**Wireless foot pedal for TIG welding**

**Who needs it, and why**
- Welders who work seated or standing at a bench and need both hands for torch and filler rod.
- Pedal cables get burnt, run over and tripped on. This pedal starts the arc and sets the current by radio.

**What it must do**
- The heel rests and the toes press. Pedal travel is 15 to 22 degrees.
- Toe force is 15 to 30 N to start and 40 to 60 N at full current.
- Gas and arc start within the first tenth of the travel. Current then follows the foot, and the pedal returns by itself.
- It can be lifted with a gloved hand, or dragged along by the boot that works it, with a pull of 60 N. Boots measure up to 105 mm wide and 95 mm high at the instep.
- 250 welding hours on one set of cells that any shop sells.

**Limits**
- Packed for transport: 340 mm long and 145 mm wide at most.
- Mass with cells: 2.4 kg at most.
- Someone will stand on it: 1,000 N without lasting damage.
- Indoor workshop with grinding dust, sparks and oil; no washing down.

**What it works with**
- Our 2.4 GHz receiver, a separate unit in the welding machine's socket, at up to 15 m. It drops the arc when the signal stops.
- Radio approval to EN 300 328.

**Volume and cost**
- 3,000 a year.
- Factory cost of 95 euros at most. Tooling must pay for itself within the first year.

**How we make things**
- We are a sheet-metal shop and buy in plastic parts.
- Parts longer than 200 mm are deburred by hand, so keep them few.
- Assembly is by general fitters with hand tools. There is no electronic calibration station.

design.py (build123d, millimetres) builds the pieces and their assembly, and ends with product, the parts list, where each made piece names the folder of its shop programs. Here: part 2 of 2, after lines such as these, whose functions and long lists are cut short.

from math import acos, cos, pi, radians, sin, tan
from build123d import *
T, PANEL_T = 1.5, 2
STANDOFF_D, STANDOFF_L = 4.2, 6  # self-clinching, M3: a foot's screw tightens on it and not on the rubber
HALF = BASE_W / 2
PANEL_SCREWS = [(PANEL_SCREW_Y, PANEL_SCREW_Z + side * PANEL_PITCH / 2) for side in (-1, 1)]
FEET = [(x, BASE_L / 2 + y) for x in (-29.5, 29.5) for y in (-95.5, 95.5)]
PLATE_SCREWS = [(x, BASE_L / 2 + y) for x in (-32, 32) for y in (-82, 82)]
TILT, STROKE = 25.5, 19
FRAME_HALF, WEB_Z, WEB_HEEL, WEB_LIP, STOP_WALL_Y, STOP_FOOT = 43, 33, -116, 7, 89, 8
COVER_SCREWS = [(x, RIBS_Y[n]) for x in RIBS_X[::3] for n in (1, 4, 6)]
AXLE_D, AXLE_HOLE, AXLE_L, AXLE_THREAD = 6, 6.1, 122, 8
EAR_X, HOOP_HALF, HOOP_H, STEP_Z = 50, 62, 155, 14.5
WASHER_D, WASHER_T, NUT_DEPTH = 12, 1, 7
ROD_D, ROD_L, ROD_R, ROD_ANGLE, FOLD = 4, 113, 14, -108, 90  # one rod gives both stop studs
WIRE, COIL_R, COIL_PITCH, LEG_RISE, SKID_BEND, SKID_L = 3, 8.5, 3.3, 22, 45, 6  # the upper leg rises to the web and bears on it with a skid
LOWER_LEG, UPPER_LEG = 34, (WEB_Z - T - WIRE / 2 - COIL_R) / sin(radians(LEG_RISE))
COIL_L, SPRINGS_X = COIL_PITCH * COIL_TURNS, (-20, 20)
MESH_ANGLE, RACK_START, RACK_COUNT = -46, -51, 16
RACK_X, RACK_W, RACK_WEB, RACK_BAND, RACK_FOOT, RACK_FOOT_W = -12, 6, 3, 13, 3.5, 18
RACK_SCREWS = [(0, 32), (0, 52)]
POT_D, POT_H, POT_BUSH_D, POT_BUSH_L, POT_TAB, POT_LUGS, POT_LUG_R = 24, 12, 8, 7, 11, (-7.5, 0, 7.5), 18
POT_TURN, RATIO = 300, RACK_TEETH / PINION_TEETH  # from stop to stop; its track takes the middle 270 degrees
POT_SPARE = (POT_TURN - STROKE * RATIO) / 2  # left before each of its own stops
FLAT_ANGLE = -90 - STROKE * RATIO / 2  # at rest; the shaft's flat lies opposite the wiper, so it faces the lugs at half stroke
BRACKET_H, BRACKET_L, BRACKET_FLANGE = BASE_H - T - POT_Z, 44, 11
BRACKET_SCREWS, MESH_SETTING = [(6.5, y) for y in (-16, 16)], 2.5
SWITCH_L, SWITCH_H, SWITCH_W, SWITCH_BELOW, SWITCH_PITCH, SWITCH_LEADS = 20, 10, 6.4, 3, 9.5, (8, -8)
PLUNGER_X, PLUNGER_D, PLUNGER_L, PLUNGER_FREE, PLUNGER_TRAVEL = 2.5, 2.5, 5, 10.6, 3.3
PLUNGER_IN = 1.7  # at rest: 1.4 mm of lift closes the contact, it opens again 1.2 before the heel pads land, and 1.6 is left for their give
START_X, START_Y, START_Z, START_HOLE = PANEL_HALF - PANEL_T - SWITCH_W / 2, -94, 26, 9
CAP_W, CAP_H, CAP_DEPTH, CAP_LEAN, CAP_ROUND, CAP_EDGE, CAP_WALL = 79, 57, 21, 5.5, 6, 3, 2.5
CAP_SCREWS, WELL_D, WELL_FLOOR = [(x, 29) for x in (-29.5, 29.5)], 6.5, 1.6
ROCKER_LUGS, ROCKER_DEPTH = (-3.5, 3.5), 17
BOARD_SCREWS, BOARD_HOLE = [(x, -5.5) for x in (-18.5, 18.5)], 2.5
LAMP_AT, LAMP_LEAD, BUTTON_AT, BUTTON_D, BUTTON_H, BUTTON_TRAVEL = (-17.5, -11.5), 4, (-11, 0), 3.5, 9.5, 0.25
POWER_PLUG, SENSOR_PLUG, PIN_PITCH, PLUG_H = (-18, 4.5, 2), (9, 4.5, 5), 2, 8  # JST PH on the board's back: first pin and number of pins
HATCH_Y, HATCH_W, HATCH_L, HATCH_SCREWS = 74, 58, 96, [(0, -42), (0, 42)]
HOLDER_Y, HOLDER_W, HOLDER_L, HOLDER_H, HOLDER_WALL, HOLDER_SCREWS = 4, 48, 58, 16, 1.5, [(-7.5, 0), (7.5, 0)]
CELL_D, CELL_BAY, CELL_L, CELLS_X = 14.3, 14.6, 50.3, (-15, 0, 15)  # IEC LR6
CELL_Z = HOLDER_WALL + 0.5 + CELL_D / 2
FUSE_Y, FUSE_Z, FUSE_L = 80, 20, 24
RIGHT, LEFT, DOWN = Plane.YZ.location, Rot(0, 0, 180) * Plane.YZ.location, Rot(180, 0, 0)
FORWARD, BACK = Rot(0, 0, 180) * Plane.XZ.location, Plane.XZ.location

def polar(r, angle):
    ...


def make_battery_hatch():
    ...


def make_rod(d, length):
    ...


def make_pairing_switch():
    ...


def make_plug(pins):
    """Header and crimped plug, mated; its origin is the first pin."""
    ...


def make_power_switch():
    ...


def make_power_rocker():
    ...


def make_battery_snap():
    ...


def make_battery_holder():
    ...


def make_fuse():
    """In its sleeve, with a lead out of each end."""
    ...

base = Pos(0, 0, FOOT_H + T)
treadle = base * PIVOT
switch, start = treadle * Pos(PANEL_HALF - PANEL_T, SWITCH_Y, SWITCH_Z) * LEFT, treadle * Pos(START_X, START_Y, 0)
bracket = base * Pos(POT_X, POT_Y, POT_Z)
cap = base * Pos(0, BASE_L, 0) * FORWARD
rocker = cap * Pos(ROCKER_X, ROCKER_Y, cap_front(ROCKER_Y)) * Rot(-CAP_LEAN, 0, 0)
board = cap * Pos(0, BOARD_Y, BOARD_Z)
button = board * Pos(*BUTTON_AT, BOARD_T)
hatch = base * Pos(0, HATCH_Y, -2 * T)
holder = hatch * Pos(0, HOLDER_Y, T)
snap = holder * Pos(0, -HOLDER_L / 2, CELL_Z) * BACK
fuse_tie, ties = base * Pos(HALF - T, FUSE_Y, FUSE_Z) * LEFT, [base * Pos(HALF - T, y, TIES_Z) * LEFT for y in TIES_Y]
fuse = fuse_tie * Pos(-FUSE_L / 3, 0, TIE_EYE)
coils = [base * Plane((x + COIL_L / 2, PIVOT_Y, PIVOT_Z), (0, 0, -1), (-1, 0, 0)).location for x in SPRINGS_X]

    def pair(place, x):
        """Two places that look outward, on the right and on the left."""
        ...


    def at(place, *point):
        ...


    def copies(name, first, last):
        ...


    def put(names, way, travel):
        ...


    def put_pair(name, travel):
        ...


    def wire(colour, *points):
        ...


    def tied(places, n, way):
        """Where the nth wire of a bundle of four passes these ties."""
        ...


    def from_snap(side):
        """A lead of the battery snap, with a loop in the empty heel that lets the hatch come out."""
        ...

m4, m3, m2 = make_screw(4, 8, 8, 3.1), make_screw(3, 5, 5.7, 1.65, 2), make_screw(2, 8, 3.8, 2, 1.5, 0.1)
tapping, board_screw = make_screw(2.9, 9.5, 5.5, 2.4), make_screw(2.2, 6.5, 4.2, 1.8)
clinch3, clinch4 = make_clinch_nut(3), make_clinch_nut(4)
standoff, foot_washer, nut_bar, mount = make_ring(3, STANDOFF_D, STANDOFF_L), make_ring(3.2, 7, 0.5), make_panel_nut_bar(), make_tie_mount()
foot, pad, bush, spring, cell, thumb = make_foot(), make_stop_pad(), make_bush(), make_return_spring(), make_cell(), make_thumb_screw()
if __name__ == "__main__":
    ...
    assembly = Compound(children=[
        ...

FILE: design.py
        button * make_pairing_switch(),  # Pairing switch-1
        button * Pos(0, 0, BUTTON_H) * make_rod(BUTTON_D, BUTTON_H - 1 - BUTTON_TRAVEL),  # Pairing button-1
        board * Pos(*POWER_PLUG[:2]) * make_plug(POWER_PLUG[2]),  # Power plug-1
        board * Pos(*SENSOR_PLUG[:2]) * make_plug(SENSOR_PLUG[2]),  # Sensor plug-1
        rocker * make_power_switch(),  # Power switch-1
        rocker * make_power_rocker(),  # Power rocker-1
        hatch * make_battery_hatch(),  # Battery hatch-1
        holder * make_battery_holder(),  # Battery holder-1
        *[holder * Pos(x, 0, CELL_Z) * way * Pos(0, 0, -CELL_L / 2) * cell for x, way in zip(CELLS_X, (BACK, FORWARD, BACK))],  # Cell
        snap * make_battery_snap(),  # Battery snap-1
        fuse * make_fuse(),  # Fuse-1
        *[place * mount for place in (*ties, fuse_tie)],  # Tie mount
        *[hatch * Pos(x, y, 0) * DOWN * thumb for x, y in HATCH_SCREWS],  # Thumb screw
        *[pair(base * Pos(0, y, z), HALF)[side] * m4 for side in (0, 1) for y, z in PANEL_SCREWS],  # Screw M4
        *[treadle * Pos(x, y, WEB_Z - T - RACK_FOOT) * DOWN * m4 for x, y in RACK_SCREWS],  # Screw M4
        *[base * Pos(x, y, -T) * DOWN * m3 for x, y in PLATE_SCREWS],  # Screw M3
        *[bracket * Pos(x, y, BRACKET_H - T) * DOWN * m3 for x, y in BRACKET_SCREWS],  # Screw M3
        *[cap * Pos(x, y, WELL_FLOOR) * m3 for x, y in CAP_SCREWS],  # Screw M3
        *[holder * Pos(x, y, HOLDER_WALL) * m3 for x, y in HOLDER_SCREWS],  # Screw M3
        *[base * Pos(x, y, -STANDOFF_L - 0.5) * DOWN * m3 for x, y in FEET],  # Screw M3
        *[switch * Pos(side * SWITCH_PITCH / 2, 0, SWITCH_W) * m2 for side in (-1, 1)],  # Screw M2
        *[treadle * Pos(x, y, WEB_Z - T) * DOWN * tapping for x, y in COVER_SCREWS],  # Tapping screw
        *[board * Pos(x, y) * DOWN * board_screw for x, y in BOARD_SCREWS],  # Board screw
        *[base * Pos(x, y, T) * clinch3 for x, y in PLATE_SCREWS],  # Clinch nut M3
        *[bracket * Pos(x, y, BRACKET_H + T) * clinch3 for x, y in BRACKET_SCREWS],  # Clinch nut M3
        *[cap * Pos(x, y, -T) * DOWN * clinch3 for x, y in CAP_SCREWS],  # Clinch nut M3
        *[holder * Pos(x, y, -T) * DOWN * clinch3 for x, y in HOLDER_SCREWS],  # Clinch nut M3
        *[hatch * Pos(x, y, 2 * T) * clinch3 for x, y in HATCH_SCREWS],  # Clinch nut M3
        start * Pos(0, 0, WEB_Z) * clinch3,  # Clinch nut M3-13
        *[treadle * Pos(x, y, WEB_Z) * clinch4 for x, y in RACK_SCREWS],  # Clinch nut M4
    ])

    right, left, ahead, behind, above, below = [1, 0, 0], [-1, 0, 0], [0, 1, 0], [0, -1, 0], [0, 0, 1], [0, 0, -1]
    along, over, under = [[0, *polar(1, TILT + angle)] for angle in (0, 90, -90)]
    power_pins, sensor_pins = [[(at(board, x + PIN_PITCH * n, y, -PLUG_H), ahead) for n in range(count)] for x, y, count in (POWER_PLUG, SENSOR_PLUG)]
    skid = Vector(UPPER_LEG, 0) + polar(COIL_R, 90 - SKID_BEND) + polar(SKID_L, -SKID_BEND)
    skid = skid.rotate(Axis.Z, LEG_RISE)
    pot_name = "long-life rotary potentiometer 24 mm, 10 kohm linear over 270 of its 300 degrees, 6 mm flatted shaft, flat opposite the wiper"
    switch_name = "sealed long-stroke microswitch IP67 with potted leads, normally closed, 30 V 0.1 A: 3.3 mm of travel, opens at 0.5, differential 0.2"
    button_name = "sealed tact switch 6 x 6, 9.5 high"
    rocker_name = "snap-in rocker switch 21 x 15, on-off, 3 A"
    black, steel = "#2e2e2e paint", "structural steel S355"  # as thin sheet the grade is S355MC

    product = {
        "name": "Wireless TIG welding foot pedal",
        "yearly": 3000,
        "pieces": {
            "Base body": {"folder": "base_body", "material": steel, "finish": black},
            "Heel panel": {"folder": "heel_panel", "material": steel, "finish": black},
            "Bottom plate": {"folder": "bottom_plate", "material": steel, "finish": black},
            "Battery hatch": {"folder": "battery_hatch", "material": steel, "finish": black},
            "Treadle frame": {"folder": "treadle_frame", "material": steel, "finish": black},
            "Hoop": {"folder": "hoop", "material": steel, "finish": black},
            "Sensor bracket": {"folder": "sensor_bracket", "material": steel, "finish": "zinc steel"},
            "Tread cover": {"folder": "tread_cover", "material": "PA6-GF30", "finish": "#39393b plastic"},
            "Toe cap": {"folder": "toe_cap", "material": "ABS V0", "finish": "#39393b plastic"},
            "Rack": {"folder": "rack", "material": "PA6-GF30", "finish": "black plastic"},
            "Pinion": {"folder": "pinion", "material": "acetal (POM)", "finish": "white plastic"},
            "Axle": {"folder": "axle", "material": "steel C45", "finish": "zinc steel"},
            "Stop rod": {"folder": "stop_rod", "material": "alloy steel 42CrMo4", "finish": "zinc steel"},
            "Panel nut bar": {"folder": "panel_nut_bar", "material": "mild steel S235", "finish": "zinc steel"},
            "Pivot sleeve": {"folder": "pivot_sleeve", "material": "free-cutting steel 11SMnPb30", "finish": "zinc steel"},
            "Return spring": {"folder": "return_spring", "material": "spring steel", "finish": "blackened steel"},
            "Transmitter board": {"folder": "board", "material": "FR4", "finish": "green plastic"},
            "Bush": {"bought": "flanged polymer clip bearing for a 12 mm shaft, 13.6 mm hole, sheet to 1.8 mm", "finish": "black plastic", "material": "PA6"},
            "Spacer": {"bought": "nylon spacer for M6, 12 x 6.5 x 7", "finish": "black plastic", "material": "PA6"},
            "Foot": {"bought": "screw-on rubber foot 21 x 15 x 10", "finish": "black rubber", "material": "rubber NBR"},
            "Stop pad": {"bought": "push-in rubber bumper 16 x 4, 60 Shore A, for a 6.4 mm hole in 1.5 mm sheet", "finish": "black rubber", "material": "rubber NBR"},
            "Potentiometer": {"bought": pot_name, "finish": "zinc steel", "grams": 14,
                              "threads": [{"male": True, "d": POT_BUSH_D, "pitch": 0.75, "from": [0, 0, 0], "to": [0, 0, -POT_BUSH_L]}]},
            "Potentiometer shaft": {"bought": pot_name, "finish": "brass", "grams": 5},
            "Microswitch": {"bought": switch_name, "finish": "black plastic", "grams": 2},
            "Microswitch plunger": {"bought": switch_name, "finish": "white plastic", "grams": 0.1},
            "Pairing switch": {"bought": button_name, "finish": "black plastic", "grams": 0.3},
            "Pairing button": {"bought": button_name, "finish": "black plastic", "grams": 0.1},
            "Power plug": {"bought": "JST PH connector, 2 pins: header and crimped plug", "finish": "white plastic", "material": "PA6"},
            "Sensor plug": {"bought": "JST PH connector, 5 pins: header and crimped plug", "finish": "white plastic", "material": "PA6"},
            "Power switch": {"bought": rocker_name, "finish": "black plastic", "material": "PA6", "grams": 3},
            "Power rocker": {"bought": rocker_name, "finish": "black plastic", "material": "PA6", "grams": 1},
            "Lamp": {"bought": "LED 3", "finish": "green plastic"},
            "Battery holder": {"bought": "battery holder for 3 AA cells in series, 4.5 V, spring contacts and snap terminals", "finish": "black plastic", "material": "PP", "grams": 14},
            "Battery snap": {"bought": "insulated battery snap connector with two leads", "finish": "black plastic", "material": "PP", "grams": 3},
            "Cell": {"bought": "CELL AA"},
            "Fuse": {"bought": "resettable PTC fuse in a heat-shrink sleeve, holds 0.2 A, 60 V", "finish": "black plastic", "grams": 0.5},
            "Tie mount": {"bought": "self-adhesive cable tie mount 12.5 x 12.5 with a 2.5 mm cable tie", "finish": "white plastic", "material": "PA6"},
            "Pivot nut": {"bought": "low-crown dome nut M6", "finish": "chrome", "material": "steel",
                          "threads": [{"male": False, "d": AXLE_D, "pitch": 1, "from": [0, 0, 0], "to": [0, 0, NUT_DEPTH]}]},
            "Washer": {"bought": "shim washer DIN 988 6x12x1", "finish": "zinc steel", "material": "steel"},

            "Disc spring": {"bought": "disc spring 12 x 6.2 x 0.6, free height 0.95", "finish": "blackened steel", "material": "spring steel"},
            "Stop nut": {"bought": "DIN1587 M4", "finish": "chrome"},
            "Bush nut": {"bought": "potentiometer panel nut M8 x 0.75, 11 across flats", "finish": "zinc steel", "material": "steel",
                         "threads": [{"male": False, "d": POT_BUSH_D, "pitch": 0.75, "from": [0, 0, 0], "to": [0, 0, 2]}]},
            "Setting screw": {"bought": "ISO4017 M3x10"},
            "Lock nut": {"bought": "ISO4032 M3"},
            "Set screw": {"bought": "ISO4026 M2.5x5"},
            "Thumb screw": {"bought": "knurled thumb screw M3x6, head 12 x 6", "finish": "blackened steel", "material": "steel",
                            "threads": [{"male": True, "d": 3, "pitch": 0.5, "from": [0, 0, 0], "to": [0, 0, -6]}]},
            "Screw M4": {"bought": "ISO7045 M4x8", "finish": "blackened steel"},
            "Screw M3": {"bought": "ISO7380 M3x5", "finish": "blackened steel"},

            "Screw M2": {"bought": "ISO4762 M2x8"},
            "Tapping screw": {"bought": "TAPPING 2.9x9.5"},
            "Board screw": {"bought": "TAPPING 2.2x6.5"},
            "Clinch nut M3": {"bought": "CLINCH M3"},
            "Clinch nut M4": {"bought": "CLINCH M4"},
            "Standoff": {"bought": f"STANDOFF M3x{STANDOFF_L}"},
            "Foot washer": {"bought": "ISO7089 M3"},
        },
        "bodies": {  # the stop rod floats in its holes, and axle, washers and nuts may turn with the hoop
            "base": ["Base body-1"],
            "treadle": ["Treadle frame-1", "Tread cover-1", "Rack-1", "Axle-1", "Pivot sleeve-1", "Stop rod-1", *copies("Stop nut", 1, 2),
                        *copies("Spacer", 1, 2), *copies("Washer", 1, 4), *copies("Disc spring", 1, 2), *copies("Pivot nut", 1, 2),
                        *copies("Screw M4", 5, 6), *copies("Clinch nut M4", 1, 2), *copies("Tapping screw", 1, 6),
                        *copies("Stop pad", 3, 4), "Clinch nut M3-13", "Setting screw-1", "Lock nut-1"],
            "hoop": ["Hoop-1"],
            "pinion": ["Pinion-1", "Set screw-1", "Potentiometer shaft-1"],
            "plunger": ["Microswitch plunger-1"],
            "button": ["Pairing button-1"],
            "rocker": ["Power rocker-1"],
        },
        "joins": [
            # clinch nuts and standoffs hold by the sheet that flows into their undercuts, not by interference
            *[[nut, "Base body-1", "press"] for nut in copies("Clinch nut M3", 1, 8)],
            *[[nut, "Battery hatch-1", "press"] for nut in copies("Clinch nut M3", 9, 10)],
            *[[nut, "Bottom plate-1", "press"] for nut in copies("Clinch nut M3", 11, 12) + copies("Standoff", 1, 4)],
            *[[nut, "Treadle frame-1", "press"] for nut in copies("Clinch nut M4", 1, 2) + ["Clinch nut M3-13"]],
            *[[name, "Base body-1", "snap"] for name in copies("Stop pad", 1, 2) + copies("Bush", 1, 2)],
            *[[name, "Treadle frame-1", "snap"] for name in copies("Stop pad", 3, 4)],
            *[[name, "Battery holder-1", "snap"] for name in copies("Cell", 1, 3) + ["Battery snap-1"]],
            ["Power switch-1", "Toe cap-1", "snap"],
            *[[name, "Transmitter board-1", "solder"] for name in ("Lamp-1", "Pairing switch-1", "Power plug-1", "Sensor plug-1")],
            ["Fuse-1", "Tie mount-4", "tie"],
            *[[name, "Base body-1", "glue"] for name in copies("Tie mount", 1, 4)],
            # the dome nuts are set and then held by thread-locker; the machine screws, but not the thumb screws, have a dry locking patch
            *[[name, "Axle-1", "glue"] for name in copies("Pivot nut", 1, 2)],
            *[[name, "Stop rod-1", "glue"] for name in copies("Stop nut", 1, 2)],
        ],
        "joints": [
            {"name": "press", "type": "hinge", "on": "base", "moves": "treadle", "at": at(treadle), "axis": left, "range": [0, STROKE]},
            {"name": "fold", "type": "hinge", "on": "treadle", "moves": "hoop", "at": at(treadle), "axis": left, "range": [0, FOLD], "holds_by": ["Spacer-1", "Hoop-1"]},
            {"name": "wiper", "type": "hinge", "on": "base", "moves": "pinion", "at": at(bracket), "axis": right, "range": [-POT_SPARE, POT_TURN - POT_SPARE]},
            {"name": "start", "type": "slide", "on": "base", "moves": "plunger", "at": at(start, 0, 0, START_Z), "axis": over,
             "range": [PLUNGER_IN - PLUNGER_TRAVEL, PLUNGER_IN]},
            {"name": "pair", "type": "slide", "on": "base", "moves": "button", "at": at(button), "axis": behind, "range": [0, BUTTON_TRAVEL]},
            {"name": "power", "type": "hinge", "on": "base", "moves": "rocker", "at": at(rocker), "axis": [0, *polar(1, 90 + CAP_LEAN)], "range": [0, 18],
             "holds_by": ["Power switch-1", "Power rocker-1"]},
        ],
        "stops": [
            {"joint": "press", "at": 0, "between": ["Stop pad-3", "Heel panel-1"]},
            {"joint": "press", "at": STROKE, "between": ["Treadle frame-1", "Stop pad-1"]},
            {"joint": "fold", "at": 0, "between": ["Hoop-1", "Stop rod-1"]},
            {"joint": "fold", "at": FOLD, "between": ["Hoop-1", "Stop rod-1"]},
        ],
        "couples": [{"follows": "wiper", "drive": "press", "ratio": RATIO, "between": ["Pinion-1", "Rack-1"]}],
        "followers": [{"joint": "start", "between": ["Microswitch plunger-1", "Setting screw-1"], "toward": 1}],
        "springs": [{"copy": name, "from": ["base", at(place, COIL_R, -LOWER_LEG, 0)], "to": ["treadle", at(treadle, x - COIL_L / 2, skid.X, skid.Y)]}
                    for name, place, x in zip(copies("Return spring", 1, 2), coils, SPRINGS_X)],
        "cables": [
            wire("red", *from_snap(1), *tied(ties[:1], 1, ahead), (at(fuse, FUSE_L / 2, 0, 0), ahead)),
            wire("red", (at(fuse, -FUSE_L / 2, 0, 0), ahead), *tied(ties[1:], 1, ahead), (at(rocker, ROCKER_LUGS[0], 0, -ROCKER_DEPTH), ahead)),
            wire("red", (at(rocker, ROCKER_LUGS[1], 0, -ROCKER_DEPTH), behind), (at(base, 19, 215, 27), above), power_pins[0]),
            wire("black", *from_snap(-1), *tied(ties, 2, ahead), (at(base, 26, 207, 16), [-0.6, 0.5, 0.6]), (at(base, 17, 212, 32), above), power_pins[1]),
            *[wire(colour, (at(bracket, POT_H / 2, y, -POT_LUG_R), below), (at(bracket, 0, y + 2, -POT_LUG_R - 5), [-0.9, 0.4, 0]),
                   (at(base, -9 - 2 * n, 212, 25), above), sensor_pins[n])
              for n, (colour, y) in enumerate(zip(("orange", "yellow", "brown"), POT_LUGS[::-1]))],
            *[wire("blue", (at(switch, x, -SWITCH_BELOW, SWITCH_W / 2), under), *tied(ties, 3 + n, ahead),
                   (at(base, 15, 209 + 2 * n, 5), left), (at(base, -15 - 2 * n, 212, 25), above), sensor_pins[3 + n])
              for n, x in enumerate(SWITCH_LEADS)],
        ],
        "order": [  # clinch nuts and standoffs go in before the powder coat
            {"put": ["Base body-1"]},
            put(copies("Clinch nut M3", 1, 6), above, 5), put(copies("Clinch nut M3", 7, 8), behind, 5), put(copies("Stop pad", 1, 2), above, 10),
            *put_pair("Bush", 12), put(copies("Tie mount", 1, 4), left, 10), put("Fuse-1", ahead, 10),
            put(copies("Return spring", 1, 2), behind, 20), put("Pivot sleeve-1", right, 90),  # the springs hang unhooked until the axle is in
            {"group": "heel", "steps": [
                {"put": ["Heel panel-1"]}, put(["Microswitch-1", "Microswitch plunger-1"], under, 20), put(copies("Screw M2", 1, 2), left, 15)]},
            put("@heel", behind, 110), put("Panel nut bar-1", left, 15), put("Panel nut bar-2", right, 15),
            put(copies("Screw M4", 1, 2), right, 12), put(copies("Screw M4", 3, 4), left, 12),
            {"group": "treadle", "steps": [
                {"put": ["Treadle frame-1"]}, put(copies("Clinch nut M4", 1, 2) + ["Clinch nut M3-13"], over, 5), put(copies("Stop pad", 3, 4), under, 20),
                put("Lock nut-1", under, 20), put("Setting screw-1", under, 20), put("Rack-1", under, 80), put(copies("Screw M4", 5, 6), under, 90),
                put("Tread cover-1", over, 80), put(copies("Tapping screw", 1, 6), under, 80)]},
            put("@treadle", above, 70), put("Hoop-1", over, 90), put(copies("Spacer", 1, 2), under, 35), put("Axle-1", right, 120),
            # now the springs' lower legs are lifted into their hooks from below, and the setting screw is set through the raised heel and locked
            *put_pair("Washer", 10), *put_pair("Disc spring", 10), put("Washer-3", right, 10), put("Washer-4", left, 10), *put_pair("Pivot nut", 10),
            put("Stop rod-1", right, 120), *put_pair("Stop nut", 10),
            {"group": "sensor", "steps": [
                {"put": ["Sensor bracket-1"]}, put(["Potentiometer-1", "Potentiometer shaft-1"], right, 30), put("Bush nut-1", left, 30),
                put("Pinion-1", left, 20), put("Set screw-1", [0, *polar(1, FLAT_ANGLE)], 20)]},
            {"put": ["@sensor"], "path": [[0, *polar(4, TILT + MESH_ANGLE)], [0, 0, -60]]}, put(copies("Screw M3", 5, 6), below, 60),
            {"group": "cap", "steps": [
                {"put": ["Toe cap-1"]},
                {"group": "board", "steps": [{"put": ["Transmitter board-1"]}, put(["Pairing switch-1", "Pairing button-1"], ahead, 10),
                                             put("Lamp-1", ahead, 10), put(["Power plug-1", "Sensor plug-1"], behind, 10)]},
                put("@board", behind, 25), put(copies("Board screw", 1, 2), behind, 20), put(["Power switch-1", "Power rocker-1"], [0, *polar(1, CAP_LEAN)], 25)]},
            put("@cap", ahead, 20), put(copies("Screw M3", 7, 8), ahead, 25),  # the harness is tied in and plugged first; its snap hangs out below
            {"group": "bottom", "steps": [
                {"put": ["Bottom plate-1"]}, put(copies("Clinch nut M3", 11, 12) + copies("Standoff", 1, 4), above, 5),
                put(copies("Foot", 1, 4), below, 10), put(copies("Foot washer", 1, 4), below, 10), put(copies("Screw M3", 11, 14), below, 15)]},
            put("@bottom", below, 15), put(copies("Screw M3", 1, 4), below, 15),
            {"group": "battery", "steps": [
                {"put": ["Battery hatch-1"]}, put(copies("Clinch nut M3", 9, 10), below, 5), put("Battery holder-1", above, 10),
                put(copies("Screw M3", 9, 10), above, 20), put(copies("Cell", 1, 3), above, 20), put("Battery snap-1", behind, 10)]},
            put("@battery", below, 30), put(copies("Thumb screw", 1, 2), below, 15),
        ],
        "show": [
            {"move": {"power": 18}, "seconds": 0.3}, {"light": True, "seconds": 0.2},
            {"move": {"press": STROKE}, "seconds": 1.8}, {"move": {"press": 0}, "seconds": 1},
            {"move": {"fold": FOLD}, "seconds": 1.4}, {"move": {"fold": 0}, "seconds": 1.4},
        ],
        "spec": {
            "volts": 4.5, "run_hours": 250, "grams": 2100,
            "work": [{"drive": "press", "by": "foot", "out": "wiper", "travel": 240}],
            "loads": [{"joint": "press", "newtons": 1000},  # someone stands on the treadle
                      {"on": "Hoop-1", "newtons": 60, "way": [0, *polar(-1, TILT)], "at": at(treadle, 0, 0, HOOP_H)}],  # a hand pulls it against its stop
        },
    }
